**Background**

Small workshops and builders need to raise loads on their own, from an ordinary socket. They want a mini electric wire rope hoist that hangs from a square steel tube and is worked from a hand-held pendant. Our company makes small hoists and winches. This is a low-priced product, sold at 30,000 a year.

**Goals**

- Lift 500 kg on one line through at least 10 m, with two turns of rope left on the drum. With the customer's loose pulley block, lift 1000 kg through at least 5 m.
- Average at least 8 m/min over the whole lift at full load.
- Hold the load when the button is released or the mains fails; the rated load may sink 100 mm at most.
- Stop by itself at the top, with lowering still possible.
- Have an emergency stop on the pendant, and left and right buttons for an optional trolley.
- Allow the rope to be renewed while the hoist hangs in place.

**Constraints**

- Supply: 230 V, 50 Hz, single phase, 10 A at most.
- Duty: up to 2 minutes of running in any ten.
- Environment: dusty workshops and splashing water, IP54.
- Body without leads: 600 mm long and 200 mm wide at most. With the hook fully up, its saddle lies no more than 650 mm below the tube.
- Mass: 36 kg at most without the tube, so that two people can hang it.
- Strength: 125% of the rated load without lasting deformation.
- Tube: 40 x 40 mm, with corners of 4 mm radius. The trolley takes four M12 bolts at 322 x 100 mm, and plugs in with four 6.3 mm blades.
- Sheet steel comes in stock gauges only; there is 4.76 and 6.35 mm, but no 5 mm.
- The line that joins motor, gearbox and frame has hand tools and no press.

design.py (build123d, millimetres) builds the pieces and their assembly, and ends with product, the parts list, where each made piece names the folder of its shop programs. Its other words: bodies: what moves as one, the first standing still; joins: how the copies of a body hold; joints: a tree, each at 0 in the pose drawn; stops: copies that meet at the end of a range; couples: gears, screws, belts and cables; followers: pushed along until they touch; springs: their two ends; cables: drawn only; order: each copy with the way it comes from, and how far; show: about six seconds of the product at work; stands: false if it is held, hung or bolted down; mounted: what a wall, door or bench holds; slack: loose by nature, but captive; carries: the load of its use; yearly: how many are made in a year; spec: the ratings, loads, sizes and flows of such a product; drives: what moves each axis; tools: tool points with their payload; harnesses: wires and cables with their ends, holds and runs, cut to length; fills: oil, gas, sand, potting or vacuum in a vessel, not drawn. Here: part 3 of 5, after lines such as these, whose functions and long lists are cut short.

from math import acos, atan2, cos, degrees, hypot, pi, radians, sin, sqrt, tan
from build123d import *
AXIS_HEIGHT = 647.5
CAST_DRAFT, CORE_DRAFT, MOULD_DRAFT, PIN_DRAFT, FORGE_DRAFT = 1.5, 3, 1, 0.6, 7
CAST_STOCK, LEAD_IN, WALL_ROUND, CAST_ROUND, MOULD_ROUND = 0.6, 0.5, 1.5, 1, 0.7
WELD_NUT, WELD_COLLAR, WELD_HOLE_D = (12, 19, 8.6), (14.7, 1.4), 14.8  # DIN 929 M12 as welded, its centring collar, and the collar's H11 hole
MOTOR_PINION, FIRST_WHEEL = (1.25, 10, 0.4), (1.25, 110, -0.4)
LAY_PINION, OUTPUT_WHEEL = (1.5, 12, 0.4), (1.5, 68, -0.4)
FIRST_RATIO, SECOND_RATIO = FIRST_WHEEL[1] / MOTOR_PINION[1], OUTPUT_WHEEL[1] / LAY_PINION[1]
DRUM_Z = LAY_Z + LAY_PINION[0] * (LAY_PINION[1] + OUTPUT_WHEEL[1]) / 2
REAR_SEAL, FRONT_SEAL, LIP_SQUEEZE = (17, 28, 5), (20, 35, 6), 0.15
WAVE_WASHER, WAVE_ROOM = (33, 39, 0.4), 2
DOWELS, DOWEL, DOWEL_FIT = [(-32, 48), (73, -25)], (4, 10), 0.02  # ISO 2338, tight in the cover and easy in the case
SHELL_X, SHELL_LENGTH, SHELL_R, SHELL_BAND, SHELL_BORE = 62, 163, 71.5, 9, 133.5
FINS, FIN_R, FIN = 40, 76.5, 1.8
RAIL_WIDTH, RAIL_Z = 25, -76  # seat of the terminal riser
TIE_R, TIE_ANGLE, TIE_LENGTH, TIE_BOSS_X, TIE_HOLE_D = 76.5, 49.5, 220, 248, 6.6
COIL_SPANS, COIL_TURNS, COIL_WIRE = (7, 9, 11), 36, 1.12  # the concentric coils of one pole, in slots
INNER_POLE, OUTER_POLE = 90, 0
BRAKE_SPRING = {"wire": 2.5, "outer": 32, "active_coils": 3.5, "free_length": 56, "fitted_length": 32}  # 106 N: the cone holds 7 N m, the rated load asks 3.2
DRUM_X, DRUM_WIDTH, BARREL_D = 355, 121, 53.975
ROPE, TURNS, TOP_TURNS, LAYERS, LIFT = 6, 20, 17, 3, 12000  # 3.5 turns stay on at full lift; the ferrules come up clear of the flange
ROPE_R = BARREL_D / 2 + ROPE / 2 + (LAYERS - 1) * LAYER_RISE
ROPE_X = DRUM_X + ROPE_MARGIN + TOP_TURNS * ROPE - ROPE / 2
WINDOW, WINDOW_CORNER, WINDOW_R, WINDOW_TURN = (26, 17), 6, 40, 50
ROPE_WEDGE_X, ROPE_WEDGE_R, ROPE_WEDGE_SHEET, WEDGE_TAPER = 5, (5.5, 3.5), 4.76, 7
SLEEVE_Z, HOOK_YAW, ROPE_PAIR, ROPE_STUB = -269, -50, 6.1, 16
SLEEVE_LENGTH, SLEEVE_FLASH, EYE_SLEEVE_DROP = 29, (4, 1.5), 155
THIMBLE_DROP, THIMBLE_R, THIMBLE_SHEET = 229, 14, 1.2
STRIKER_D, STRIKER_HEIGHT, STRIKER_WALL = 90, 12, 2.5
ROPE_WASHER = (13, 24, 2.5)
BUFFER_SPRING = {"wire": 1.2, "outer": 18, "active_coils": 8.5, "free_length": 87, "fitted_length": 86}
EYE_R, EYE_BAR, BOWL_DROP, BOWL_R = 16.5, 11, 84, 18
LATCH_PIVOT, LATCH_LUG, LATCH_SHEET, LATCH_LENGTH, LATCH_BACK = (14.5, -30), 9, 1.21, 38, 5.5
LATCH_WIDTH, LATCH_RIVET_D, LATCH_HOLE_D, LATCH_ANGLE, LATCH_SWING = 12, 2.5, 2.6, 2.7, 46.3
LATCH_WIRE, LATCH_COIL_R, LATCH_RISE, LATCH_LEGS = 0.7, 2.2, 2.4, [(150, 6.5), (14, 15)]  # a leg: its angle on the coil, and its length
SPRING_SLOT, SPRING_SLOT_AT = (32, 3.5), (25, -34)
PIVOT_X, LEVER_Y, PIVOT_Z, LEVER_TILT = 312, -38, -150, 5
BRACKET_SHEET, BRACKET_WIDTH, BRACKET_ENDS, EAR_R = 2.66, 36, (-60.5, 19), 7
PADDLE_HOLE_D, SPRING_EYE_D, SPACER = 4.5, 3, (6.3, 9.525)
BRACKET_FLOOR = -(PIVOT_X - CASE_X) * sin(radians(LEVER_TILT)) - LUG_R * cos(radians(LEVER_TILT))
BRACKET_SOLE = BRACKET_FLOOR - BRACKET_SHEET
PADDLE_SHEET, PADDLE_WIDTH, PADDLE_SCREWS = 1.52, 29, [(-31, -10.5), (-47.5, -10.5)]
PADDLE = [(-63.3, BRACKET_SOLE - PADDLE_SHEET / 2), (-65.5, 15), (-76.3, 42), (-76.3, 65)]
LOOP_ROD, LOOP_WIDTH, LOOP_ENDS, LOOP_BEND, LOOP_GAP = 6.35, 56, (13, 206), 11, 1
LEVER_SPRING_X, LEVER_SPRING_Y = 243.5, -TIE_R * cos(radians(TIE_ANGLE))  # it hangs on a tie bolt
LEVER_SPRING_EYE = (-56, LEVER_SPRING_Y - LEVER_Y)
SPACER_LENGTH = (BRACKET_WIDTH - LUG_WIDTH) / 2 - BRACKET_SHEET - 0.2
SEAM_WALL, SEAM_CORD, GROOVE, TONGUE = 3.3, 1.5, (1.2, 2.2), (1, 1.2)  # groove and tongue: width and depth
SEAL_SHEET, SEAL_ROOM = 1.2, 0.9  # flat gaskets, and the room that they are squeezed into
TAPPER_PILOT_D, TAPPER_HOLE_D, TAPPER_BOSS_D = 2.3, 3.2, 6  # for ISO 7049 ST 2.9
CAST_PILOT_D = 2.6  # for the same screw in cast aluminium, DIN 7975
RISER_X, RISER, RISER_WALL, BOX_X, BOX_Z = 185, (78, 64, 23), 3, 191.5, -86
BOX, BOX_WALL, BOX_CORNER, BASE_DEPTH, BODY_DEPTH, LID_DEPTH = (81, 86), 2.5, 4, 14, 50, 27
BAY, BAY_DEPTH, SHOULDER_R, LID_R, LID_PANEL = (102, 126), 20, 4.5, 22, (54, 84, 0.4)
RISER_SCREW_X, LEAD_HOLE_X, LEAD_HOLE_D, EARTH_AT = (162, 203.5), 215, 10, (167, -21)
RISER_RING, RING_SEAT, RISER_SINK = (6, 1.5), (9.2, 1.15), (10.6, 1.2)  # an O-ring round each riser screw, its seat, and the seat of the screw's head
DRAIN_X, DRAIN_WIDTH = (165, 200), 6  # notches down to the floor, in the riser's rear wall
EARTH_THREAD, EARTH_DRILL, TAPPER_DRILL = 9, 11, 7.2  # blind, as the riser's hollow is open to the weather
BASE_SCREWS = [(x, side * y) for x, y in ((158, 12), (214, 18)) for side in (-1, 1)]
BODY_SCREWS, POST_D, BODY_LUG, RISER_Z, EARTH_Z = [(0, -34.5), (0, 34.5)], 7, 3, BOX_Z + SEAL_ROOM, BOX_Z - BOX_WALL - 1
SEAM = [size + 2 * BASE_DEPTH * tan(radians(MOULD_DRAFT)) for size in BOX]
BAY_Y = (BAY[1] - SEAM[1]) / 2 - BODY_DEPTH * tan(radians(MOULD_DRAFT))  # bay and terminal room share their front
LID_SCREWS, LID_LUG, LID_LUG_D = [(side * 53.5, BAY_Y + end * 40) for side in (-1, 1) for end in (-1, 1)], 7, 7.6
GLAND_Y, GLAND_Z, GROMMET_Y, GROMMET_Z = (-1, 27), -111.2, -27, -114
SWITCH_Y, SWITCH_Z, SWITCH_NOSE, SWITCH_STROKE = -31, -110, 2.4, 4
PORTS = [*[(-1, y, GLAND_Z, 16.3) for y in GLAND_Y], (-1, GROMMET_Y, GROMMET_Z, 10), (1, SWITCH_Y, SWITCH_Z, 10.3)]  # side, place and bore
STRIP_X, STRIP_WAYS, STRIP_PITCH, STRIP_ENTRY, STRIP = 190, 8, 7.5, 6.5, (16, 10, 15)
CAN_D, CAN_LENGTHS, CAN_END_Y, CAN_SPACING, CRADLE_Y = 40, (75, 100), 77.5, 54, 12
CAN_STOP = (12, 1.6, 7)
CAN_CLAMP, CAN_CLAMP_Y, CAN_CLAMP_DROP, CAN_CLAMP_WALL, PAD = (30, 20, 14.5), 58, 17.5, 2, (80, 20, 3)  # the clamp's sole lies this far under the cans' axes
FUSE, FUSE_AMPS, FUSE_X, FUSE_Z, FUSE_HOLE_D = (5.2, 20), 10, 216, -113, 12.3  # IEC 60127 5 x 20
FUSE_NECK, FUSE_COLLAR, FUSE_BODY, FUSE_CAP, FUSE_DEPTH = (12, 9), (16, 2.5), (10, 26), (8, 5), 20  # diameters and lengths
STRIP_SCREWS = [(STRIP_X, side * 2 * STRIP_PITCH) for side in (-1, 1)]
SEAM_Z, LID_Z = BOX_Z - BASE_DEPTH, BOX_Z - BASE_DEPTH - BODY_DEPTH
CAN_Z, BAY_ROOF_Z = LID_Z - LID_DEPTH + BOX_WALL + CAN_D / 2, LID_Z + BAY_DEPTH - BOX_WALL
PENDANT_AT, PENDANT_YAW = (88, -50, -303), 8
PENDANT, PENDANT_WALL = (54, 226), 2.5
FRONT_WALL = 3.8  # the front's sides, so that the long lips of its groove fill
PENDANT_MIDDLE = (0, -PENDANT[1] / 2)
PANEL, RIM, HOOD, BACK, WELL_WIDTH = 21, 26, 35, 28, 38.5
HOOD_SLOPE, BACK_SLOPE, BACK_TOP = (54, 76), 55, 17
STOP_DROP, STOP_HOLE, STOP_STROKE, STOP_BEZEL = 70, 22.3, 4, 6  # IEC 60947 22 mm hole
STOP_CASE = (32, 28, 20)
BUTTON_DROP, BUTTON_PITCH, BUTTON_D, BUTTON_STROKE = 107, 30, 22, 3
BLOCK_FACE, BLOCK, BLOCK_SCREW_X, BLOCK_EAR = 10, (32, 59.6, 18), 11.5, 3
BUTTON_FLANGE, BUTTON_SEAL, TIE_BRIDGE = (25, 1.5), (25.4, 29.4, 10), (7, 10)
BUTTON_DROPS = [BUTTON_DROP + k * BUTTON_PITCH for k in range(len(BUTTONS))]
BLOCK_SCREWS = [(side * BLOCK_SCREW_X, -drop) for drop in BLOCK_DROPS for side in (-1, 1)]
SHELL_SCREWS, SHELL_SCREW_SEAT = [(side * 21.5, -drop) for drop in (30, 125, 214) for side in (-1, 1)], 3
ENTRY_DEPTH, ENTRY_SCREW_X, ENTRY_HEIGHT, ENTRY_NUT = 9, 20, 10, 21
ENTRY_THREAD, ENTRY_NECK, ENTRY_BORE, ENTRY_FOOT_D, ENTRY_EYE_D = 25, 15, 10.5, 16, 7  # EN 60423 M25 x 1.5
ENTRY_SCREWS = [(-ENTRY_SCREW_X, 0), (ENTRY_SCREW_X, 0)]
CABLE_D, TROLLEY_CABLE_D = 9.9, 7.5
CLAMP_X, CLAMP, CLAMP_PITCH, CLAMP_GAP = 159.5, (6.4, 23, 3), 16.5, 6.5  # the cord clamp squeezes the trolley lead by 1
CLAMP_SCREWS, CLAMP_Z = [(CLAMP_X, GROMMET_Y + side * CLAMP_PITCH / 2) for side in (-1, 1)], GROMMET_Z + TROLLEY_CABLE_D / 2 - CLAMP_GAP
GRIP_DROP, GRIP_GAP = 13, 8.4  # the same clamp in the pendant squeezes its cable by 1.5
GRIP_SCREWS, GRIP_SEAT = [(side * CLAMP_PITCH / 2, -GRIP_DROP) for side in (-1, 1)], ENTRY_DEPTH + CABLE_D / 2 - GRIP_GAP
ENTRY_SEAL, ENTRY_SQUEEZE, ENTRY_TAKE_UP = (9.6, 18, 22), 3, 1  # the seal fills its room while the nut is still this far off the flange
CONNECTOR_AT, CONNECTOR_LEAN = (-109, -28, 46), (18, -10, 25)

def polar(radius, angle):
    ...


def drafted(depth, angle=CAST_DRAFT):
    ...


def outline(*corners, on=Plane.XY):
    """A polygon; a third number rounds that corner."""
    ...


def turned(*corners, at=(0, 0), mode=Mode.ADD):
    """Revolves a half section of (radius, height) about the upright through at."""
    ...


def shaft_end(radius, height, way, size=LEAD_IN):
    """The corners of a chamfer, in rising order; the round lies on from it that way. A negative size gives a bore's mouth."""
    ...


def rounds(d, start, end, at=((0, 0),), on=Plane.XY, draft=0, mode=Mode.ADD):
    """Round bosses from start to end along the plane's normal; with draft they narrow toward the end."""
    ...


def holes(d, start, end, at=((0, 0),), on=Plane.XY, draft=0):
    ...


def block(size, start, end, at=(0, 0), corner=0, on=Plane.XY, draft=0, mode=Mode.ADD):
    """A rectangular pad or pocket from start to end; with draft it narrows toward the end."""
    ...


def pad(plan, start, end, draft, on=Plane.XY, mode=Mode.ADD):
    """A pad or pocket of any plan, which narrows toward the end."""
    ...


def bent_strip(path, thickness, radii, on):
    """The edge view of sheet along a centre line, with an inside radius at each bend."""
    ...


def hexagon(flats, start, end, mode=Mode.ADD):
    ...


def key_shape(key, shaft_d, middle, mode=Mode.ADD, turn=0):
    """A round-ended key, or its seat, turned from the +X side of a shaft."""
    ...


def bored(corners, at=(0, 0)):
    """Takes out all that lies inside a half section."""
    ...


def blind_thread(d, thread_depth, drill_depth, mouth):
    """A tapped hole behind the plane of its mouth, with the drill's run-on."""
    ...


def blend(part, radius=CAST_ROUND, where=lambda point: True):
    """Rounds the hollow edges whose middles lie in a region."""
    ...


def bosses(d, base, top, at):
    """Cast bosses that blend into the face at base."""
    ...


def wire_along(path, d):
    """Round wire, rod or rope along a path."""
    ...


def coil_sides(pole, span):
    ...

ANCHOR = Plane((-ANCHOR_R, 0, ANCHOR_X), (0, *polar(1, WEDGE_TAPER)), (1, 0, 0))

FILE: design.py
def hook_forging():
    """Drop-forged eye hook, lying in its parting plane with the mouth toward +X; origin in the eye."""
    bowl = Vector(0, -BOWL_DROP)
    neck = [((10, -15), (-10, -15), 8), ((8, -27), (-11, -25), 13), ((2, -44), (-19, -36), 15), ((-9, -61), (-31, -50), 17)]  # inner edge, outer edge, thickness
    bend = [(160, 26, 19), (190, 27, 20), (220, 27.5, 20), (250, 27.5, 20), (280, 26, 19.5), (310, 23, 18), (340, 19, 15.5)]  # angle, depth, thickness
    tip = [((19, -79), (34.5, -81), 13), ((22, -70), (34.5, -72), 11), ((26, -62), (34.5, -64), 8), ((30, -57), (33, -58), 3)]
    rows = [*neck, *[(bowl + Vector(*polar(BOWL_R, angle)), bowl + Vector(*polar(BOWL_R + depth, angle)), thick) for angle, depth, thick in bend], *tip]
    with BuildPart() as hook:
        for inner, outer, thickness in rows:
            across = Vector(inner) - Vector(outer)
            with BuildSketch(Plane(Vector(outer) + across / 2, (0, 0, 1), across.cross(Vector(0, 0, 1)))):
                Ellipse(thickness / 2, across.length / 2)
        loft()
        Torus(EYE_R, EYE_BAR / 2)
        x, y = LATCH_PIVOT
        for side in (-1, 1):
            pad(outline((0, y - 6, 1), (x + 4.5, y - 4.5, 4), (x + 4.5, y + 4.5, 4), (0, y + 6, 1)), 0, side * LATCH_LUG / 2, FORGE_DRAFT)
    return hook.part


def make_hook():
    with BuildPart() as hook:
        add(hook_forging())
        holes(SPRING_SLOT[0], -SPRING_SLOT[1] / 2, SPRING_SLOT[1] / 2, [SPRING_SLOT_AT])
        holes(LATCH_HOLE_D, -LATCH_LUG, LATCH_LUG, [LATCH_PIVOT])
    return hook.part


def hook_latch_fold():
    cheek, back = (LATCH_WIDTH - LATCH_SHEET) / 2, LATCH_BACK + LATCH_SHEET / 2
    return [(-5, -cheek), (back, -cheek), (back, cheek), (-5, cheek)], LATCH_SHEET, [1] * 2, Plane.XZ


def make_hook_latch():
    """Channel that hangs from its rivet along -Y, its back toward the hook's mouth."""
    with BuildPart() as latch:
        extrude(bent_strip(*hook_latch_fold()), LATCH_LENGTH, both=True)
        extrude(outline((-4, 4, 3), (-4, -5, 3), (2, -LATCH_LENGTH, 1), (8, -LATCH_LENGTH), (8, -1), (3.5, -1, 0.8), (3.5, 4, 2)), LATCH_WIDTH, both=True, mode=Mode.INTERSECT)
        holes(LATCH_HOLE_D, -LATCH_WIDTH, LATCH_WIDTH)
    return latch.part


def latch_leg(side):
    """Root and tip of the spring's leg on the hook (-1) or in the latch (1)."""
    angle, length = LATCH_LEGS[side > 0]
    root = Vector(*polar(LATCH_COIL_R, angle), side * LATCH_RISE / 2)
    return root, root + Vector(*polar(length, angle - 90 * side))


def make_latch_spring():
    """Close coils on the rivet, one leg on the hook and one in the latch"""
    half = (LATCH_RISE + LATCH_WIRE) / 2 + 0.05
    with BuildPart() as spring:
        rounds(2 * LATCH_COIL_R + LATCH_WIRE + 0.1, -half, half)
        for side in (-1, 1):
            wire_along(Wire([Edge.make_line(*latch_leg(side))]), LATCH_WIRE)
        holes(2 * LATCH_COIL_R - LATCH_WIRE - 0.1, -half, half)
    return spring.part


# ---------------------------------------------------------------- limit lever

def lever_bracket_fold():
    ear, sole = (BRACKET_WIDTH - BRACKET_SHEET) / 2, BRACKET_FLOOR - BRACKET_SHEET / 2
    return [(-ear, EAR_R), (-ear, sole), (ear, sole), (ear, EAR_R)], BRACKET_SHEET, [2.2] * 2, Plane.YZ


def bracket_plate():
    """The bracket's flat, with a relief beside each ear."""
    (tail, nose), half, notch = BRACKET_ENDS, BRACKET_WIDTH / 2, EAR_R + 3
    edge = [(tail, half, 1.5), (-notch, half, 1.5), (-notch, half - 5, 1), (notch, half - 5, 1), (notch, half, 1.5), (nose, half, 1.5)]
    return outline(*[(x, -y, corner) for x, y, corner in edge], *edge[::-1])


def bracket_ears():
    with BuildPart() as ears:
        extrude(bent_strip(*lever_bracket_fold()), EAR_R, both=True)
        fillet(ears.edges().filter_by(Axis.Y).group_by(Axis.Z)[-1], EAR_R - 0.5)
        holes(SPACER[0], -BRACKET_WIDTH, BRACKET_WIDTH, on=Plane.XZ)
    return ears.part


def make_lever_bracket():
    """Plate with two ears; origin on the pivot."""
    with BuildPart() as bracket:
        add(bracket_ears())
        extrude(Plane.XY.offset(BRACKET_SOLE) * bracket_plate(), BRACKET_SHEET, dir=(0, 0, 1))
        holes(PADDLE_HOLE_D, BRACKET_SOLE, BRACKET_FLOOR, PADDLE_SCREWS)
        holes(SPRING_EYE_D, BRACKET_SOLE, BRACKET_FLOOR, [LEVER_SPRING_EYE])
    return bracket.part


def lever_paddle_fold():
    return [(PADDLE_SCREWS[0][0] + 8, PADDLE[0][1]), *PADDLE], PADDLE_SHEET, [2.3, 30, 4], Plane.XZ


def make_lever_paddle():
    """Cranked blade, tempered as a spring, that presses the limit switch; origin on the pivot."""
    foot, top, near = PADDLE[0][1], PADDLE[-1][1], -BRACKET_WIDTH / 2
    far = near + PADDLE_WIDTH
    with BuildPart() as paddle:
        extrude(bent_strip(*lever_paddle_fold()), BRACKET_WIDTH / 2, both=True)
        block((100, 20), foot - 1, top + 1, at=(PADDLE_SCREWS[0][0] - 64, far + 10), corner=3, mode=Mode.SUBTRACT)
        block((11, 24), 0, -100, at=((near + far) / 2, top), corner=5, on=Plane.YZ, mode=Mode.SUBTRACT)
        holes(PADDLE_HOLE_D, foot - 1, foot + 1, PADDLE_SCREWS)
        holes(SPRING_EYE_D, foot - 1, foot + 1, [LEVER_SPRING_EYE])
    return paddle.part


def make_limit_loop():
    """Rod frame round the rope, its ends meeting under the bracket."""
    (near, far), half = LOOP_ENDS, LOOP_WIDTH / 2
    with BuildLine() as path:
        FilletPolyline((near, -LOOP_GAP / 2), (near, -half), (far, -half), (far, half), (near, half), (near, LOOP_GAP / 2), radius=LOOP_BEND)
    with BuildPart() as loop:
        wire_along(path.wire(), LOOP_ROD)
    return loop.part


def make_pivot_spacer():
    return make_ring(*SPACER, SPACER_LENGTH)


# ---------------------------------------------------------------- junction box

def from_station(x0, spots):
    return [(x - x0, y) for x, y in spots]


def cored_pilots(start, end, at):
    holes(TAPPER_PILOT_D + 0.1, start, end, at, draft=PIN_DRAFT)


def seam_plan(size, inset, at=(0, 0)):
    """The outline of a seam, set in from the outside."""
    with BuildSketch() as plan:
        with Locations(at):
            RectangleRounded(size[0] - 2 * inset, size[1] - 2 * inset, BOX_CORNER - inset)
    return plan.sketch


def seam_band(size, section, level=0, at=(0, 0), mode=Mode.ADD, wall=SEAM_WALL):
    """A tongue or a groove that rises from a seam, in the middle of the wall."""
    width, depth = section
    with BuildPart() as band:
        pad(seam_plan(size, (wall - width) / 2, at), level, level + depth, MOULD_DRAFT)
        pad(seam_plan(size, (wall + width) / 2, at), level, level + depth, -MOULD_DRAFT, mode=Mode.SUBTRACT)
    add(band.part, mode=mode)


def make_seam_gasket(size, at=(0, 0), wall=SEAM_WALL):
    """A ring of sponge cord on the floor of its groove, before the tongue squeezes it; origin on the seam"""
    with BuildPart() as gasket:
        wire_along(Pos(0, 0, GROOVE[1] - SEAM_CORD / 2) * seam_plan(size, wall / 2, at).wire(), SEAM_CORD)
    return gasket.part


def riser_saddle():
    """The room that shell, rail and fins take out of the riser's rim."""
    length, _, height = RISER
    with BuildPart() as saddle:
        rounds(2 * SHELL_R + 0.6, -length, length, [(0, -RISER_Z)], Plane.YZ)
        block((2 * length, RAIL_WIDTH + 2.5), height, RAIL_Z - RISER_Z, draft=CORE_DRAFT)
        for angle in (-117, -108, -72, -63):
            y, z = polar(FIN_R, angle)
            block((2 * length, 6.5), height, z - RISER_Z - 0.6, at=(0, y * 0.965), draft=CORE_DRAFT)
    return saddle.part


def riser_drains():
    _, width, height = RISER
    floor, mouth = DRAIN_WIDTH / 2, DRAIN_WIDTH / 2 + drafted(height - RISER_WALL, CORE_DRAFT)
    notch = outline((-mouth, height), (-floor, RISER_WALL, CAST_ROUND), (floor, RISER_WALL, CAST_ROUND), (mouth, height), on=Plane.XZ)
    with BuildPart() as drains:
        for x in DRAIN_X:
            extrude(Pos(x - RISER_X, width / 2 - 2 * RISER_WALL) * notch, width, dir=(0, 1, 0))
    return drains.part


def terminal_riser_casting():
    """Drained saddle between the shell and the box; its screw bosses meet the rail metal to metal, each round an O-ring. Origin in the middle of its sole."""
    length, width, height = RISER
    rail, earth_face = RAIL_Z - RISER_Z, EARTH_Z - RISER_Z
    screws, lead = [(x - RISER_X, 0) for x in RISER_SCREW_X], [(LEAD_HOLE_X - RISER_X, 0)]
    earth, tappers, saddle = from_station(RISER_X, [EARTH_AT]), from_station(RISER_X, STRIP_SCREWS + BASE_SCREWS), riser_saddle()
    with BuildPart() as hollow:
        block((length - 2 * RISER_WALL, width - 2 * RISER_WALL), height, RISER_WALL, corner=2.5, draft=2)
        fillet(hollow.edges().group_by(Axis.Z)[0], 1)
    with BuildPart() as riser:
        block((length, width), height, 0, corner=4, draft=1)
        add([hollow.part, saddle], mode=Mode.SUBTRACT)
        blend(riser.part, 0.6)
        add(riser_drains(), mode=Mode.SUBTRACT)
        for radius, places in ((RISER_SINK[0] / 2 + 2, screws), (LEAD_HOLE_D / 2 + 2.5, lead), (4.5, earth), (TAPPER_BOSS_D / 2, tappers)):
            for place in places:
                turned((0, 1), (radius + 1, 1), (radius + 1, RISER_WALL), (radius, RISER_WALL, 0.8), (radius - 0.4, rail), (0, rail), at=place)
        bosses(8.8, 0, earth_face, earth)
        holes(6.1, rail, 0, screws, draft=2)
        holes(RING_SEAT[0], rail, rail - RING_SEAT[1], screws, draft=CORE_DRAFT)
        holes(RISER_SINK[0], 0, RISER_SINK[1], screws, draft=CORE_DRAFT)
        holes(LEAD_HOLE_D - 0.5, rail, 0, lead, draft=2)
        holes(3.2, earth_face, earth_face + EARTH_THREAD, earth, draft=2.5)
    return riser.part


def make_terminal_riser():
    rail = RAIL_Z - RISER_Z
    with BuildPart() as riser:
        add(terminal_riser_casting())
        holes(LEAD_HOLE_D, 0, rail, [(LEAD_HOLE_X - RISER_X, 0)])
        blind_thread(4, EARTH_THREAD, EARTH_DRILL, Plane((EARTH_AT[0] - RISER_X, EARTH_AT[1], EARTH_Z - RISER_Z), z_dir=(0, 0, -1)))
        holes(CAST_PILOT_D, 0, TAPPER_DRILL, from_station(RISER_X, STRIP_SCREWS + BASE_SCREWS))
    return riser.part


def make_lead_grommet():
    """Lines the motor leads' way through base, riser and shell"""
    bore, seat, length = 3.8, LEAD_HOLE_D / 2 + 0.1, BOX_WALL - BOX_Z - SHELL_BORE / 2 + 1
    with BuildPart() as grommet:
        turned((bore, -1.5), (seat + 1.5, -1.5, 0.5), (seat + 1.5, 0), (seat, 0), (seat, length - 1), (seat - 0.5, length), (bore, length))
    return grommet.part


def floor_holes(start, end):
    """Through base and riser gasket: clear of the riser's screw heads and earth boss."""
    holes(10.4, start, end, from_station(BOX_X, [*[(x, 0) for x in RISER_SCREW_X], EARTH_AT]))
    holes(LEAD_HOLE_D, start, end, [(LEAD_HOLE_X - BOX_X, 0)])
    holes(TAPPER_HOLE_D, start, end, from_station(BOX_X, STRIP_SCREWS + BASE_SCREWS))


def make_riser_gasket():
    """Origin as for the base"""
    start, end = 1 - BOX[0] / 2, RISER_X - BOX_X + RISER[0] / 2 - 1
    with BuildPart() as gasket:
        block((end - start, RISER[1] - 3), 0, SEAL_SHEET, at=((start + end) / 2, 0), corner=3)
        floor_holes(0, SEAL_SHEET)
    return gasket.part


def make_box_base():
    """Shallow tray that carries the terminal strip; origin in the middle of its top."""
    with BuildPart() as hollow:
        block([size - 2 * SEAM_WALL for size in SEAM], -BASE_DEPTH, -BOX_WALL, corner=BOX_CORNER - BOX_WALL, draft=MOULD_DRAFT)
        fillet(hollow.edges().group_by(Axis.Z)[-1], 0.8)
    with BuildPart() as base:
        block(SEAM, -BASE_DEPTH, 0, corner=BOX_CORNER, draft=MOULD_DRAFT)
        add(hollow.part, mode=Mode.SUBTRACT)
        rounds(POST_D, -BOX_WALL, -BASE_DEPTH, BODY_SCREWS, draft=MOULD_DRAFT)
        for side in (-1, 1):
            block((1.6, 5), -BOX_WALL, -BASE_DEPTH, at=(0, side * (BOX[1] / 2 - 3.5)), draft=MOULD_DRAFT)
        blend(base.part, MOULD_ROUND, lambda point: point.Z > 0.5 - BASE_DEPTH)
        seam_band(SEAM, GROOVE, -BASE_DEPTH, mode=Mode.SUBTRACT)
        holes(2.9, -BASE_DEPTH, 0.7 - BOX_WALL, BODY_SCREWS, draft=PIN_DRAFT)
        floor_holes(0, -BOX_WALL)
    return base.part


def body_form(inset):
    """The solid inside a skin that lies so far under the body's outside; the bay's roof is thinner than the walls."""
    def lean(half, level):
        return half - inset - drafted(BODY_DEPTH + level, MOULD_DRAFT)

    (room_x, room_y), bay_x, bay_y = [size / 2 + drafted(BODY_DEPTH, MOULD_DRAFT) for size in SEAM], BAY[0] / 2, BAY_Y + BAY[1] / 2
    foot, shoulder = -BODY_DEPTH, BAY_DEPTH - BODY_DEPTH - min(inset, BOX_WALL)
    flank = [(lean(bay_x, foot), foot), (lean(bay_x, shoulder), shoulder, SHOULDER_R - inset), (lean(room_x, shoulder), shoulder, SHOULDER_R + inset), (lean(room_x, 0), 0)]
    with BuildPart() as form:
        for side, rear in ((flank[:2], bay_y), (flank, room_y)):
            with BuildPart() as chamber:
                extrude(outline(*side, *[(-x, *rest) for x, *rest in side[::-1]], on=Plane.XZ), BAY[1], both=True)
                extrude(outline((-lean(room_y, 0), 0), (-lean(room_y, foot), foot), (lean(rear, foot), foot), (lean(rear, 0), 0), on=Plane.YZ), BAY[0], both=True, mode=Mode.INTERSECT)
                front, *_, back = chamber.faces().sort_by(Axis.Y)
                fillet([edge for edge in front.edges() + back.edges() if foot + 1 < edge.center().Z < -1], BOX_CORNER - inset)
    return form.part


def clamp_saddle():
    """Two posts on ribs from the end wall, and between them the web that the cord clamp presses the lead against"""
    posts, seat, wall = from_station(BOX_X, CLAMP_SCREWS), CLAMP_Z - SEAM_Z, SEAM_WALL - 0.6 - SEAM[0] / 2
    for x, y in posts:
        block((x - wall, 1.8), 0, seat + 1, at=((x + wall) / 2, y), draft=PIN_DRAFT)
    block((2.4, CLAMP_PITCH), 0, seat + CLAMP_GAP, at=(CLAMP_X - BOX_X, GROMMET_Y), draft=PIN_DRAFT)
    rounds(TAPPER_BOSS_D + 0.4, 0, seat, posts, draft=PIN_DRAFT)
    cored_pilots(seat, seat / 2, posts)
    holes(TAPPER_HOLE_D, 0, seat / 2, posts, draft=PIN_DRAFT)


def make_box_body():
    """Terminal room that widens into the capacitor bay; origin in the middle of the upper seam."""
    boss_top, roof, clamp_seat = BAY_DEPTH - BODY_DEPTH - 4, BAY_ROOF_Z - SEAM_Z, CAN_Z - CAN_CLAMP_DROP + CAN_CLAMP[2] - SEAM_Z
    with BuildPart() as body:
        add(body_form(0))
        rounds(LID_LUG_D, -BODY_DEPTH, boss_top, LID_SCREWS, draft=MOULD_DRAFT)
        add(body_form(SEAM_WALL), mode=Mode.SUBTRACT)
        seam_band(SEAM, TONGUE)
        seam_band(BAY, GROOVE, -BODY_DEPTH, (0, BAY_Y), Mode.SUBTRACT)
        for x, y in BODY_SCREWS:
            block((18, 11), 0, -BODY_LUG, at=(x, y * 1.06), corner=3, draft=MOULD_DRAFT)
        holes(3.8, 0, -BODY_LUG, BODY_SCREWS)
        cored_pilots(-BODY_DEPTH, boss_top - 2, LID_SCREWS)
        rounds(TAPPER_BOSS_D + 0.5, roof, clamp_seat, [(0, CAN_CLAMP_Y)], draft=PIN_DRAFT)
        cored_pilots(clamp_seat, roof, [(0, CAN_CLAMP_Y)])
        clamp_saddle()
        for side, y, z, bore in PORTS:
            holes(bore, side * (BOX[0] / 2 - 4), side * (BOX[0] / 2 + 2), [(y, z - SEAM_Z)], Plane.YZ)
        holes(FUSE_HOLE_D, 4 - BOX[1] / 2, -2 - BOX[1] / 2, [(FUSE_X - BOX_X, FUSE_Z - SEAM_Z)], Plane.XZ)
    return body.part


def lid_form(inset):
    with BuildPart() as form:
        block([size - 2 * inset for size in BAY], 0, min(inset, BOX_WALL) - LID_DEPTH, at=(0, BAY_Y), draft=MOULD_DRAFT)
        floor = form.edges().group_by(Axis.Z)[0].sort_by(Axis.X)
        fillet([floor[0], floor[-1]], LID_R - inset)
        fillet([edge for edge in form.edges() if edge.center().Z < -1 and abs(edge.center().Y - BAY_Y) > BAY[1] / 3], BOX_CORNER - inset)
    return form.part


def make_box_lid():
    """Trough with a cradle that steadies the capacitors, and a rib before the lead end of each; origin on the lower seam, under the body's origin."""
    cans = CAN_Z - LID_Z
    with BuildPart() as cradle:
        block((CAN_SPACING - 16, 1.6), BOX_WALL - LID_DEPTH, cans - 8, at=(0, CRADLE_Y), draft=0.7)
        holes(CAN_D, 0, -CAN_END_Y, [(side * CAN_SPACING / 2, cans) for side in (-1, 1)], Plane.XZ)
        for side, length in zip((-1, 1), CAN_LENGTHS):
            block(CAN_STOP[:2], BOX_WALL - LID_DEPTH, BOX_WALL - LID_DEPTH + CAN_STOP[2], at=(side * (CAN_SPACING - CAN_STOP[0]) / 2, CAN_END_Y - length - CAN_STOP[1]), draft=MOULD_DRAFT)
    with BuildPart() as lid:
        add(lid_form(0))
        add(lid_form(SEAM_WALL), mode=Mode.SUBTRACT)
        block(LID_PANEL[:2], -LID_DEPTH, LID_PANEL[2] - LID_DEPTH, at=(0, BAY_Y), corner=2, draft=CORE_DRAFT, mode=Mode.SUBTRACT)
        add(cradle.part)
        rounds(LID_LUG_D, 0, -LID_LUG, LID_SCREWS, draft=MOULD_DRAFT)
        seam_band(BAY, TONGUE, at=(0, BAY_Y))
        holes(TAPPER_HOLE_D, 0, -LID_LUG, LID_SCREWS)
        holes(6.4, -LID_DEPTH, -LID_LUG, LID_SCREWS, draft=PIN_DRAFT)
    return lid.part


def make_capacitor(length):
    """Plastic can; its discharge resistor and the roots of its two leads are potted in."""
    with BuildPart() as can:
        rounds(CAN_D, 0, length)
        fillet(can.edges().filter_by(GeomType.CIRCLE), 1.5)
    return can.part


def make_capacitor_pad():
    """Self-adhesive foam between the cans and the bay's roof, round the clamp's post"""
    with BuildPart() as foam:
        block(PAD[:2], 0, PAD[2], corner=2)
        holes(POST_D + 1, 0, PAD[2])
    return foam.part


def can_clamp_form(inset):
    width, length, height = CAN_CLAMP
    with BuildPart() as form:
        block((width - 2 * inset, length - 2 * inset), 0, height - inset, draft=MOULD_DRAFT)
        holes(CAN_D + 2 * inset, -length, length, [(side * CAN_SPACING / 2, CAN_CLAMP_DROP) for side in (-1, 1)], Plane.XZ)
    return form.part


def make_capacitor_clamp():
    """Hollow wedge that one screw draws up between the cans, which it presses into their pad; origin in the middle of its sole"""
    with BuildPart() as clamp:
        add(can_clamp_form(0))
        add(can_clamp_form(CAN_CLAMP_WALL), mode=Mode.SUBTRACT)
        holes(TAPPER_HOLE_D, 0, CAN_CLAMP[2])
    return clamp.part


def make_fuse_holder():
    """Panel holder, opened from outside the box; origin on the outside of the wall"""
    with BuildPart() as holder:
        rounds(FUSE_COLLAR[0], 0, FUSE_COLLAR[1])
        for d, length in (FUSE_NECK, FUSE_BODY):
            rounds(d, 0, -length)
        holes(FUSE_CAP[0], FUSE_COLLAR[1], -FUSE_CAP[1] - 2)
        holes(FUSE[0] + 0.2, 0, -FUSE_DEPTH)
    return holder.part

def make_fuse_cap():
    """Origin as for the holder"""
    (d, length), collar = FUSE_CAP, FUSE_COLLAR[1]
    with BuildPart() as cap:
        turned((0, -length), (d / 2, -length), (d / 2, collar), (6.5, collar), (6.5, collar + 8, 1), (0, collar + 8))
        holes(FUSE[0], -length, FUSE[1] - FUSE_DEPTH)
    return cap.part


def make_fuse():
    with BuildPart() as fuse:
        Cylinder(FUSE[0] / 2, FUSE[1])
    return fuse.part


def strip_way(number):
    return (number - (STRIP_WAYS + 1) / 2) * STRIP_PITCH


def make_terminal_strip():
    """Stands on z = 0, with its ways along Y."""
    ways, (width, deck, height) = [strip_way(k + 1) for k in range(STRIP_WAYS)], STRIP
    with BuildPart() as strip:
        block((width, STRIP_WAYS * STRIP_PITCH), 0, deck, corner=1)
        towers = [(side * 5, y) for y in ways for side in (-1, 1)]
        rounds(5.5, deck, height, towers)
        holes(3.8, deck + 1, height, towers)
        for side in (-1, 1):
            holes(4, side * 3, side * width, [(y, STRIP_ENTRY) for y in ways], Plane.YZ)
        holes(3.1, 0, deck, from_station(STRIP_X, STRIP_SCREWS))
    return strip.part


def make_limit_switch():
    """Plunger switch with an M10 nose; origin on the outside of the wall."""
    with BuildPart() as switch:
        block((15, 16), -SEAM_WALL, -SEAM_WALL - 16, corner=1)
        rounds(10, -SEAM_WALL, SWITCH_NOSE)
        holes(6.1, -SWITCH_STROKE - 6, SWITCH_NOSE)
    return switch.part


def make_limit_plunger():
    with BuildPart() as plunger:
        turned((0, -6), (3, -6), (3, SWITCH_NOSE + SWITCH_STROKE, 2.5), (0, SWITCH_NOSE + SWITCH_STROKE))
    return plunger.part


def make_cable_gland():
    with BuildPart() as gland:
        turned((0, -8), (8, -8), (8, 0), (7.6, 3.5), (7.6, 5.5), (9.3, 5.5), (9.3, 25, 4.5), (0, 25))
        hexagon(19, 0, 3.5)
        hexagon(19, 7, 19)
        holes(CABLE_D, -8, 25)
    return gland.part


def make_cord_bush():
    """Drawn as it is before the wall and the lead squeeze it."""
    bore, waist, lip = TROLLEY_CABLE_D / 2 - 0.15, PORTS[2][3] / 2 + 0.25, -SEAM_WALL - 1.5
    with BuildPart() as bush:
        turned((bore, 1.2), (6, 1.2, 0.8), (6, 0), (waist, 0), (waist, -SEAM_WALL), (5.8, -SEAM_WALL), (4.8, lip), (bore, lip))
    return bush.part


def make_cord_clamp():
    """Bar that two screws draw down onto the saddle's posts"""
    with BuildPart() as bar:
        block(CLAMP[:2], 0, CLAMP[2], corner=2.5, draft=MOULD_DRAFT)
        fillet(bar.edges().group_by(Axis.Z)[-1], 0.3)
        holes(TAPPER_HOLE_D, CLAMP[2], 0, [(0, side * CLAMP_PITCH / 2) for side in (-1, 1)], draft=PIN_DRAFT)
    return bar.part


def make_trolley_connector():
    tail, shroud, step, mouth, floor = (17, 15), (22, 19), 13, 28, 22
    with BuildPart() as housing:
        for (width, depth), start, end in ((tail, 0, step), (shroud, step, mouth)):
            block((width, depth), start, end, corner=2)
            for size in ((width + 2.4, 4), (4, depth + 2.4)):
                block(size, start, end, corner=0.8)
        block([size - 2.4 for size in shroud], floor, mouth, corner=1, mode=Mode.SUBTRACT)
        for way in GridLocations(9, 8, 2, 2).local_locations:
            block((6.8, 1.4), floor, floor - 6, at=(way.position.X, way.position.Y), mode=Mode.SUBTRACT)
    return housing.part


def make_mains_plug():
    """CEE 7/7 plug: pins 4.8 at 19; origin where the cord enters."""
    with BuildPart() as plug:
        turned((0, 0), (5.5, 0), (7, 18), (13, 24, 5), (15, 38), (18.4, 40), (18.4, 57, 1.5), (0, 57))
        for side in (-1, 1):
            turned((0, 57), (2.4, 57), (2.4, 76, 2), (0, 76), at=(side * 9.5, 0))
            block((4, 4), 42, 57, at=(0, side * 18.4), mode=Mode.SUBTRACT)
    return plug.part


# ---------------------------------------------------------------- pendant: X across, Y up, Z toward the user

def scoop(*circles):
    """A leaning cone over the stop button, through circles of (rise, level, radius)."""
    loft([Plane((0, rise - STOP_DROP, level)) * Face(Wire.make_circle(radius)) for rise, level, radius in circles], ruled=True, mode=Mode.SUBTRACT)


def front_form(inset):
    """The solid inside a skin that lies so far under the front's outside; the face is thinner than the walls, and the top is square, for the cable entry."""
    skin = min(inset, PENDANT_WALL)
    (width, height), hood, rim = PENDANT, HOOD - skin, RIM - skin
    knee, foot = [0.2 * skin - drop for drop in HOOD_SLOPE]
    with BuildPart() as form:
        block((width - 2 * inset, 2 * height), 0, hood, at=PENDANT_MIDDLE, draft=MOULD_DRAFT)
        extrude(outline((-inset, 0), (-inset - drafted(hood, PIN_DRAFT if inset else 0), hood), (knee, hood, 15), (foot, rim, 25), (inset - height + drafted(rim, MOULD_DRAFT), rim),
                        (inset - height, 0), on=Plane.YZ), width, both=True, mode=Mode.INTERSECT)
        fillet([edge for edge in form.edges() if edge.center().Z > 1 and (abs(edge.center().X) > 20 or abs(edge.center().Y + height / 2) > height / 2 - 4)], BOX_CORNER - inset)
        with BuildSketch(Plane.XY.offset(PANEL - skin)):  # the well, open at the foot and arched round the stop button
            with Locations((0, -STOP_DROP - height / 2)):
                SlotCenterToCenter(height, WELL_WIDTH - 2 + 1.2 * skin, rotation=90)
        extrude(amount=HOOD - PANEL, taper=-12, mode=Mode.SUBTRACT)
        scoop((0, PANEL + 3 - skin, WELL_WIDTH / 2 - 2 + 0.4 * skin), (9, hood + 1, WELL_WIDTH / 2 + 0.4 * skin))
    return form.part


def make_pendant_front():
    """Origin at the top of the seam."""
    under, top, hollow = PANEL - PENDANT_WALL, Plane.XZ, front_form(FRONT_WALL)
    with BuildPart() as front:
        add(front_form(0))
        block((34, 22), HOOD, HOOD - 0.4, at=(0, -24), corner=1, mode=Mode.SUBTRACT)
        with BuildPart(mode=Mode.SUBTRACT):
            add(hollow)
            holes(TAPPER_BOSS_D, 0, HOOD, SHELL_SCREWS, draft=-PIN_DRAFT)
            for side in (-1, 1):  # each nut of the entry lies between a rib and the wall
                block((1.3, 4), ENTRY_DEPTH - 4, HOOD, at=(side * (ENTRY_SCREW_X - 3.6), -FRONT_WALL - 0.5), draft=-PIN_DRAFT, mode=Mode.SUBTRACT)
            holes(TAPPER_BOSS_D, GRIP_SEAT, HOOD, GRIP_SCREWS, draft=-PIN_DRAFT)  # the cord clamp's posts, their saddle, and their ribs to the top
            block((CLAMP_PITCH, 1.6), GRIP_SEAT + GRIP_GAP, HOOD, at=(0, -GRIP_DROP), draft=-PIN_DRAFT, mode=Mode.SUBTRACT)
            for x, y in GRIP_SCREWS:
                block((1.3, GRIP_DROP), GRIP_SEAT + 1, HOOD, at=(x, y / 2), draft=-PIN_DRAFT, mode=Mode.SUBTRACT)
        seam_band(PENDANT, GROOVE, 0, PENDANT_MIDDLE, Mode.SUBTRACT, FRONT_WALL)
        rounds(TAPPER_BOSS_D + 0.3, under, BLOCK_FACE, BLOCK_SCREWS, draft=MOULD_DRAFT)
        blend(front.part, MOULD_ROUND, lambda point: min((point - Vector(*place, under)).length for place in BLOCK_SCREWS) < TAPPER_BOSS_D)
        holes(TAPPER_HOLE_D, 0, 7, SHELL_SCREWS, draft=MOULD_DRAFT)
        for x, y in SHELL_SCREWS:  # cored nearly to the face, which would otherwise sink
            cored_pilots(7, HOOD - 4 if -y < HOOD_SLOPE[0] else PANEL + 1, [(x, y)])
        cored_pilots(BLOCK_FACE, under, BLOCK_SCREWS)
        cored_pilots(GRIP_SEAT, HOOD - 3, GRIP_SCREWS)
        holes(STOP_HOLE, under, PANEL, [(0, -STOP_DROP)])
        holes(BUTTON_D + 0.4, under, PANEL, [(0, -drop) for drop in BUTTON_DROPS])
        holes(TAPPER_HOLE_D, 0, 2 * PENDANT_WALL, [(side * ENTRY_SCREW_X, ENTRY_DEPTH) for side in (-1, 1)], top)
        holes(ENTRY_BORE, 0, 2 * PENDANT_WALL, [(0, ENTRY_DEPTH)], top)
    return front.part


def back_form(inset):
    (width, height), skin = PENDANT, min(inset, PENDANT_WALL)
    with BuildPart() as form:
        block((width - 2 * inset, height - 2 * inset), 0, skin - BACK, at=PENDANT_MIDDLE, draft=MOULD_DRAFT)
        extrude(outline((0, skin - BACK_TOP), (-BACK_SLOPE, skin - BACK, 60), (-height, skin - BACK), (-height, -BACK - 1), (0, -BACK - 1), on=Plane.YZ), width, both=True, mode=Mode.SUBTRACT)
        fillet([edge for edge in form.edges() if edge.center().Z < skin - BACK_TOP - 1 and abs(edge.center().X) > 15], 10 - inset)
        fillet([edge for edge in form.edges() if edge.center().Z < -1 and abs(edge.center().Y + height / 2) > height / 2 - 4], BOX_CORNER - inset)
        for x, y in SHELL_SCREWS:
            block((16 + 1.6 * skin, 7 + 1.6 * skin), 0 if inset else -SHELL_SCREW_SEAT, -BACK, at=(x * 1.21, y), corner=3.2 + 0.8 * skin, draft=-MOULD_DRAFT, mode=Mode.SUBTRACT)
    return form.part


def make_pendant_back():
    """Rounded grip, notched for its six screws; origin at the top of the seam."""
    with BuildPart() as shell:
        add(back_form(0))
        add(back_form(SEAM_WALL), mode=Mode.SUBTRACT)
        seam_band(PENDANT, TONGUE, at=PENDANT_MIDDLE, wall=FRONT_WALL)
        holes(TAPPER_HOLE_D, 0, -SHELL_SCREW_SEAT, SHELL_SCREWS)
    return shell.part


def make_button_seal():
    """Squeezed between panel and switch block, it shuts a button's room off from the contacts"""
    return make_ring(*BUTTON_SEAL)


def make_button():
    """Cap with a retaining flange and a socket for the switch's plunger; origin on the panel's face."""
    under, top = -PENDANT_WALL, 6
    rim, skirt, socket = BUTTON_FLANGE[0] / 2, under - BUTTON_FLANGE[1], BLOCK_FACE + BUTTON_STROKE - PANEL
    with BuildPart() as button:
        turned((0, top), (9.6, top, 1), (9.7, 3.5), (BUTTON_D / 2 - 0.1, 3.5, 0.6), (BUTTON_D / 2, under), (rim, under), (rim, skirt), (8.6, skirt), (8.2, top - 2),
               (4.8, top - 2), (4.6, socket), (3.2, socket), (3.1, top - 5.5), (2.95, top - 5), (2.95, top - 2), (0, top - 2))
        extrude(outline((0, 6), (-4, 1), (-1.7, 1), (-1.7, -5.5), (1.7, -5.5), (1.7, 1), (4, 1), on=Plane.XY.offset(top)), -0.4, dir=(0, 0, 1), mode=Mode.SUBTRACT)
        turned((7.6, top), (7.7, top - 0.4), (8.2, top - 0.4), (8.3, top), mode=Mode.SUBTRACT)
    return button.part


def make_switch_block():
    """Two interlocked three-pole push switches in one case, with a bridge for a cable tie; origin in the middle of its face."""
    with BuildPart() as case:
        block(BLOCK[:2], 0, -BLOCK[2], corner=2)
        block((3, 9), -BLOCK[2], -BLOCK[2] - 4.5, at=TIE_BRIDGE)
        block((3, 5), -BLOCK[2], -BLOCK[2] - 2.5, at=TIE_BRIDGE, mode=Mode.SUBTRACT)
        for side in (-1, 1):
            block((16, 9), -BLOCK_EAR, -BLOCK[2], at=(side * BLOCK[0] / 2, 0), corner=3, mode=Mode.SUBTRACT)
            holes(3.2, 0, -BLOCK_EAR, [(side * BLOCK_SCREW_X, 0)])
            holes(6.1, 0, -6 - BUTTON_STROKE, [(0, side * BUTTON_PITCH / 2)])
    return case.part


def make_switch_plunger():
    with BuildPart() as plunger:
        rounds(6, -6, PANEL + 4 - BLOCK_FACE)
    return plunger.part


def make_stop_switch():
    """Three-pole latching switch, whose 22 mm neck comes through the panel from behind; origin on the panel's face."""
    with BuildPart() as switch:
        rounds(22, -PENDANT_WALL, STOP_BEZEL)
        block(STOP_CASE[:2], -PENDANT_WALL, -PENDANT_WALL - STOP_CASE[2], corner=2)
        holes(14.1, -2 - STOP_STROKE, STOP_BEZEL)
    return switch.part


def make_stop_nut():
    with BuildPart() as bezel:
        turned((11, 0), (14.5, 0), (14.5, STOP_BEZEL, 1), (11, STOP_BEZEL))
    return bezel.part


def make_stop_mushroom():
    """Three sunk arrows round a dimple show the way that it is turned to release it."""
    under = STOP_BEZEL + STOP_STROKE
    top, track = under + 14, 10
    with BuildPart() as head:
        turned((0, -2), (7, -2), (7, under), (16, under, 1), (16, top, 2.5), (0, top))
        with BuildSketch(Plane.XY.offset(top)):
            Circle(5)
            for start in range(0, 360, 120):
                SlotArc(Edge.make_three_point_arc(*[polar(track, start + angle) for angle in (22, 55, 90)]), 1.6)
                add(outline(polar(track, start), polar(track + 2.2, start + 25), polar(track - 2.2, start + 25)))
        extrude(amount=0.5, dir=(0, 0, -1), mode=Mode.SUBTRACT)
    return head.part


def make_entry_flange():
    """Cable entry on the pendant's top; its inner foot and its ears press the entry gasket."""
    deck, top, neck = ENTRY_HEIGHT - 2.2, ENTRY_HEIGHT + ENTRY_NECK, ENTRY_THREAD / 2
    bore, foot, seat = ENTRY_BORE / 2, ENTRY_FOOT_D / 2 - 0.5, ENTRY_SEAL[1] / 2
    with BuildPart() as flange:
        block((PENDANT[0] - 1, 34), 0, 2.5, corner=14, draft=MOULD_DRAFT)
        turned((0, 0), (16.5, 0), (16.3, ENTRY_HEIGHT, 1), (neck, ENTRY_HEIGHT), *shaft_end(neck, top, -1, 0.8), (0, top))
        block((2 * ENTRY_SCREW_X, 7), 0, ENTRY_HEIGHT, draft=MOULD_DRAFT)
        rounds(9.5, 0, ENTRY_HEIGHT, ENTRY_SCREWS, draft=MOULD_DRAFT)
        turned((0, 0), (14.5, 0), (14.3, deck, 0.8), (foot + 0.2, deck, 0.8), (foot, SEAL_ROOM), (bore + 0.2, SEAL_ROOM), (bore, ENTRY_HEIGHT), (seat, ENTRY_HEIGHT),
               (seat + drafted(ENTRY_NECK, PIN_DRAFT), top), (0, top), mode=Mode.SUBTRACT)
        for x, y in ENTRY_SCREWS:
            block((5.4, 3.4), 0, deck - 1, at=(x * 0.7, y), corner=1.2, draft=MOULD_DRAFT, mode=Mode.SUBTRACT)
        block((2 * ENTRY_SCREW_X + ENTRY_EYE_D + 1, ENTRY_EYE_D + 1), 0, SEAL_ROOM, corner=ENTRY_EYE_D / 2, draft=CORE_DRAFT, mode=Mode.SUBTRACT)
        holes(TAPPER_HOLE_D + 0.2, 0, ENTRY_HEIGHT, ENTRY_SCREWS, draft=PIN_DRAFT)
    return flange.part


def make_entry_gasket():
    """Seals round the cable's hole, and closes on the shanks of both screws"""
    with BuildPart() as gasket:
        with BuildSketch():
            Circle(ENTRY_FOOT_D / 2)
            SlotCenterToCenter(2 * ENTRY_SCREW_X, ENTRY_EYE_D)
        extrude(amount=SEAL_SHEET)
        holes(ENTRY_BORE, 0, SEAL_SHEET)
        holes(3, 0, SEAL_SHEET, ENTRY_SCREWS)
    return gasket.part


def make_entry_seal():
    """Rubber sleeve that is shut in on all sides, so that the nut squeezes it onto the cable"""
    return make_ring(*ENTRY_SEAL)


def entry_nut_hollow():
    ceiling, cup = ENTRY_SEAL[2] - ENTRY_SQUEEZE - ENTRY_TAKE_UP, ENTRY_SEAL[1] / 2
    return [(ENTRY_THREAD / 2, 0), (ENTRY_THREAD / 2, ENTRY_NECK), (cup + 0.2, ENTRY_NECK), (cup - 0.5, ceiling), (ENTRY_BORE / 2, ceiling), (ENTRY_BORE / 2, ENTRY_NUT)]


def make_entry_nut():
    flats, grip = 30, ENTRY_NECK - 1
    with BuildPart() as nut:
        pad(outline(*[(*polar(flats / sqrt(3), 60 * k), 5) for k in range(6)]), 0, grip, PIN_DRAFT)
        turned((0, 0), (18, 0), (18, grip - 2), (flats / 2 - 0.3, grip), (0, grip), mode=Mode.INTERSECT)
        turned((0, grip), (flats / 2 - 0.3, grip), (flats / 2 - 0.5, ENTRY_NUT, 6), (0, ENTRY_NUT))
        bored(entry_nut_hollow())
    return nut.part


# ---------------------------------------------------------------- springs and standard parts

def make_ring(bore, outside, height):
    with BuildPart() as ring:
        rounds(outside, 0, height)
        holes(bore, 0, height)
    return ring.part


def coil_spring(spring):
    """The room that the coils fill, as fitted"""
    return make_ring(spring["outer"] - 2 * spring["wire"], spring["outer"], spring["fitted_length"])


def make_brake_spring():
    return coil_spring(BRAKE_SPRING)


def make_buffer_spring():
    return coil_spring(BUFFER_SPRING)


def make_lever_spring():
    return coil_spring(LEVER_SPRING)


def make_split_ring(bore, outside, height, gap):
    """A circlip or a spring washer."""
    with BuildPart() as ring:
        add(make_ring(bore, outside, height))
        block((outside, gap), 0, height, at=(outside / 2, 0), mode=Mode.SUBTRACT)
    return ring.part


def make_bearing_rings(bearing):
    bore, outside, width = bearing
    race = bore + 0.32 * (outside - bore)
    return make_ring(bore, race, width), make_ring(race + 0.1, outside, width)


def make_shaft_seal(seal):
    """Rubber-cased lip seal; its back stands on z = 0, and the lip faces what it keeps out."""
    bore, outside, width = seal[0] / 2, seal[1] / 2, seal[2]
    with BuildPart() as ring:
        turned((bore + 0.6, 0), (outside + 0.1, 0), (outside + 0.1, width - 1), (outside - 0.3, width), (outside - 1.5, width), (outside - 1.5, 1.5, 0.5),
               (bore + 1.8, 1.5, 0.5), (bore + 2, width - 0.5, 0.5), (bore + 0.8, width - 0.5), (bore - LIP_SQUEEZE, width - 1.5), (bore + 0.6, 1.5))
    return ring.part


def make_wave_washer():
    """Three waves, drawn 0.2 higher than their room."""
    bore, outside, sheet = WAVE_WASHER
    swing = (WAVE_ROOM + 0.2 - sheet) / 2
    rims = [Edge.make_spline([Vector(*polar(d / 2, angle), swing * (1 - cos(radians(3 * angle)))) for angle in range(0, 360, 15)], periodic=True) for d in (bore, outside)]
    with BuildPart() as washer:
        add(Solid.extrude(Face.make_surface_from_curves(*rims), (0, 0, sheet)))
    return washer.part


def make_o_ring(bore, cord):
    with BuildPart() as ring:
        Torus((bore + cord) / 2, cord / 2)
    return ring.part


def make_dowel():
    with BuildPart() as pin:
        turned((0, 0), *shaft_end(DOWEL[0] / 2, 0, 1, 0.3), *shaft_end(DOWEL[0] / 2, DOWEL[1], -1, 0.3), (0, DOWEL[1]))
    return pin.part


def make_key(key, shaft_d):
    with BuildPart() as feather:
        key_shape(key, shaft_d, 0)
    return feather.part


def chamfered_hexagon(flats, height):
    hexagon(flats, 0, height)
    turned((0, 0), (flats / 2, 0), (flats * 0.6, flats * 0.06), (flats * 0.6, height - flats * 0.06), (flats / 2, height), (0, height), mode=Mode.INTERSECT)


def make_hex_bolt(d, length, flats, head):
    with BuildPart() as bolt:
        chamfered_hexagon(flats, head)
        rounds(d, 0, -length)
    return bolt.part


def make_nut(d, flats, height):
    with BuildPart() as nut:
        chamfered_hexagon(flats, height)
        holes(d, 0, height)
    return nut.part


def make_weld_nut():
    collar, height = WELD_COLLAR
    with BuildPart() as nut:
        add(make_nut(*WELD_NUT))
        add(Pos(0, 0, -height) * make_ring(WELD_NUT[0], collar, height))
    return nut.part


def make_rivet(d, grip):
    with BuildPart() as rivet:
        turned((0, 0.6 * d), (0.875 * d, 0.6 * d, d / 2), (0.875 * d, 0), (d / 2, 0), (d / 2, -grip), (0.875 * d, -grip), (0.875 * d, -grip - 0.6 * d, d / 2), (0, -grip - 0.6 * d))
    return rivet.part


def make_screw(d, length, head_d, head, socket=0, crown=0.55):
    """Pan head with a cross recess, or a round head with a hexagon socket."""
    with BuildPart() as screw:
        turned((0, -length), (d / 2 - 0.4, -length), (d / 2, 0.4 - length), (d / 2, 0), (head_d / 2, 0), (head_d / 2, head, crown * head), (0, head))
        if socket:
            hexagon(socket, head * 0.4, head, Mode.SUBTRACT)
        else:
            for size in ((d, d / 4), (d / 4, d)):
                block(size, head * 0.4, head, mode=Mode.SUBTRACT)
    return screw.part


def make_countersunk_screw(d, length, head_d, socket):
    with BuildPart() as screw:
        turned((0, -length), *shaft_end(d / 2, -length, 1), (d / 2, (d - head_d) / 2), (head_d / 2, 0), (0, 0))
        hexagon(socket, -0.7 * socket, 0, Mode.SUBTRACT)
    return screw.part


# ---------------------------------------------------------------- places

X, Y, Z = Vector(1, 0, 0), Vector(0, 1, 0), Vector(0, 0, 1)


def point(x, y=0, z=0):
    return Vector(x, y, AXIS_HEIGHT + z)


def upright(x, y=0, z=0):
    return Location(point(x, y, z))


def hanging(x, y=0, z=0):
    return upright(x, y, z) * Rot(180, 0, 0)


def axial(x, y=0, z=0, turn=0, way=1):
    """The piece's Z along the hoist's axis (or against it), its X toward the rear."""
    return Location(Plane(point(x, y, z), Y, X)) * Rot(0, 0, turn) * Rot(0 if way > 0 else 180, 0, 0)


def port(side, y, z):
    """On the outside of a leaning end wall of the box, Z outward."""
    out = Vector(side, 0, drafted(1, MOULD_DRAFT))
    return Location(Plane(point(BOX_X + side * (SEAM[0] / 2 + drafted(SEAM_Z - z, MOULD_DRAFT)), y, z), Y, out))


def spot(place, *local):
    return (place * Pos(*local)).position


def heading(place, *local):
    return spot(place, *local) - place.position


# The wheels stand so that a tooth meets a gap
ROTOR_TURN = -90
LAY_TURN = 90 + 180 / FIRST_WHEEL[1]
DRUM_TURN = -90 + 180 / OUTPUT_WHEEL[1] - (LAY_TURN - 90) / SECOND_RATIO

FLANGES = [axial(DRUM_X, 0, DRUM_Z, DRUM_TURN), axial(DRUM_X + DRUM_WIDTH, 0, DRUM_Z, WINDOW_TURN - 88, -1)]
WEDGE_SEAT = FLANGES[0] * Location(ANCHOR) * Pos(ROPE_WEDGE_X, 0, -ROPE_WEDGE_SHEET / 2)
LEVER = upright(PIVOT_X, LEVER_Y, PIVOT_Z) * Rot(0, LEVER_TILT, 0)
LEVER_SPRING_TOP = point(LEVER_SPRING_X, LEVER_SPRING_Y, -polar(TIE_R, TIE_ANGLE)[1] - 3.35)
LEVER_SPRING_FOOT = spot(LEVER, *LEVER_SPRING_EYE, BRACKET_FLOOR + 0.65)
LEVER_SPRING = {"wire": 0.8, "outer": 6.5, "active_coils": 70, "free_length": 68, "fitted_length": round((LEVER_SPRING_TOP - LEVER_SPRING_FOOT).length, 1)}
ROPE_END = upright(ROPE_X, -ROPE_R, SLEEVE_Z) * Rot(0, 0, HOOK_YAW) * Pos(ROPE_PAIR / 2, 0, 0)
BUFFER_SEAT = ROPE_WASHER[2] - EYE_SLEEVE_DROP
STRIKER_SEAT = BUFFER_SEAT + BUFFER_SPRING["fitted_length"]
STRIKER_RISE = -SLEEVE_LENGTH - STRIKER_SEAT - STRIKER_WALL - ROPE_WASHER[2]  # it only lies on its spring, and can be lifted to the stop sleeve
THIMBLE_SEAT = ROPE / 2 + THIMBLE_SHEET - THIMBLE_DROP - THIMBLE_R
HOOK = ROPE_END * Location(Plane((0, 0, THIMBLE_SEAT + EYE_BAR / 2 - EYE_R), -Y, -X))
LATCH = HOOK * Pos(*LATCH_PIVOT)
ENTRY = upright(*PENDANT_AT) * Rot(0, 0, PENDANT_YAW)
GRIP = ENTRY * Pos(0, ENTRY_DEPTH, 0) * Rot(90, 0, 0)
CONNECTOR = upright(*CONNECTOR_AT) * Rot(*CONNECTOR_LEAN)
SLOT_ANGLES = [angle for pole in (OUTER_POLE, INNER_POLE) for span in COIL_SPANS for angle in coil_sides(pole, span)]
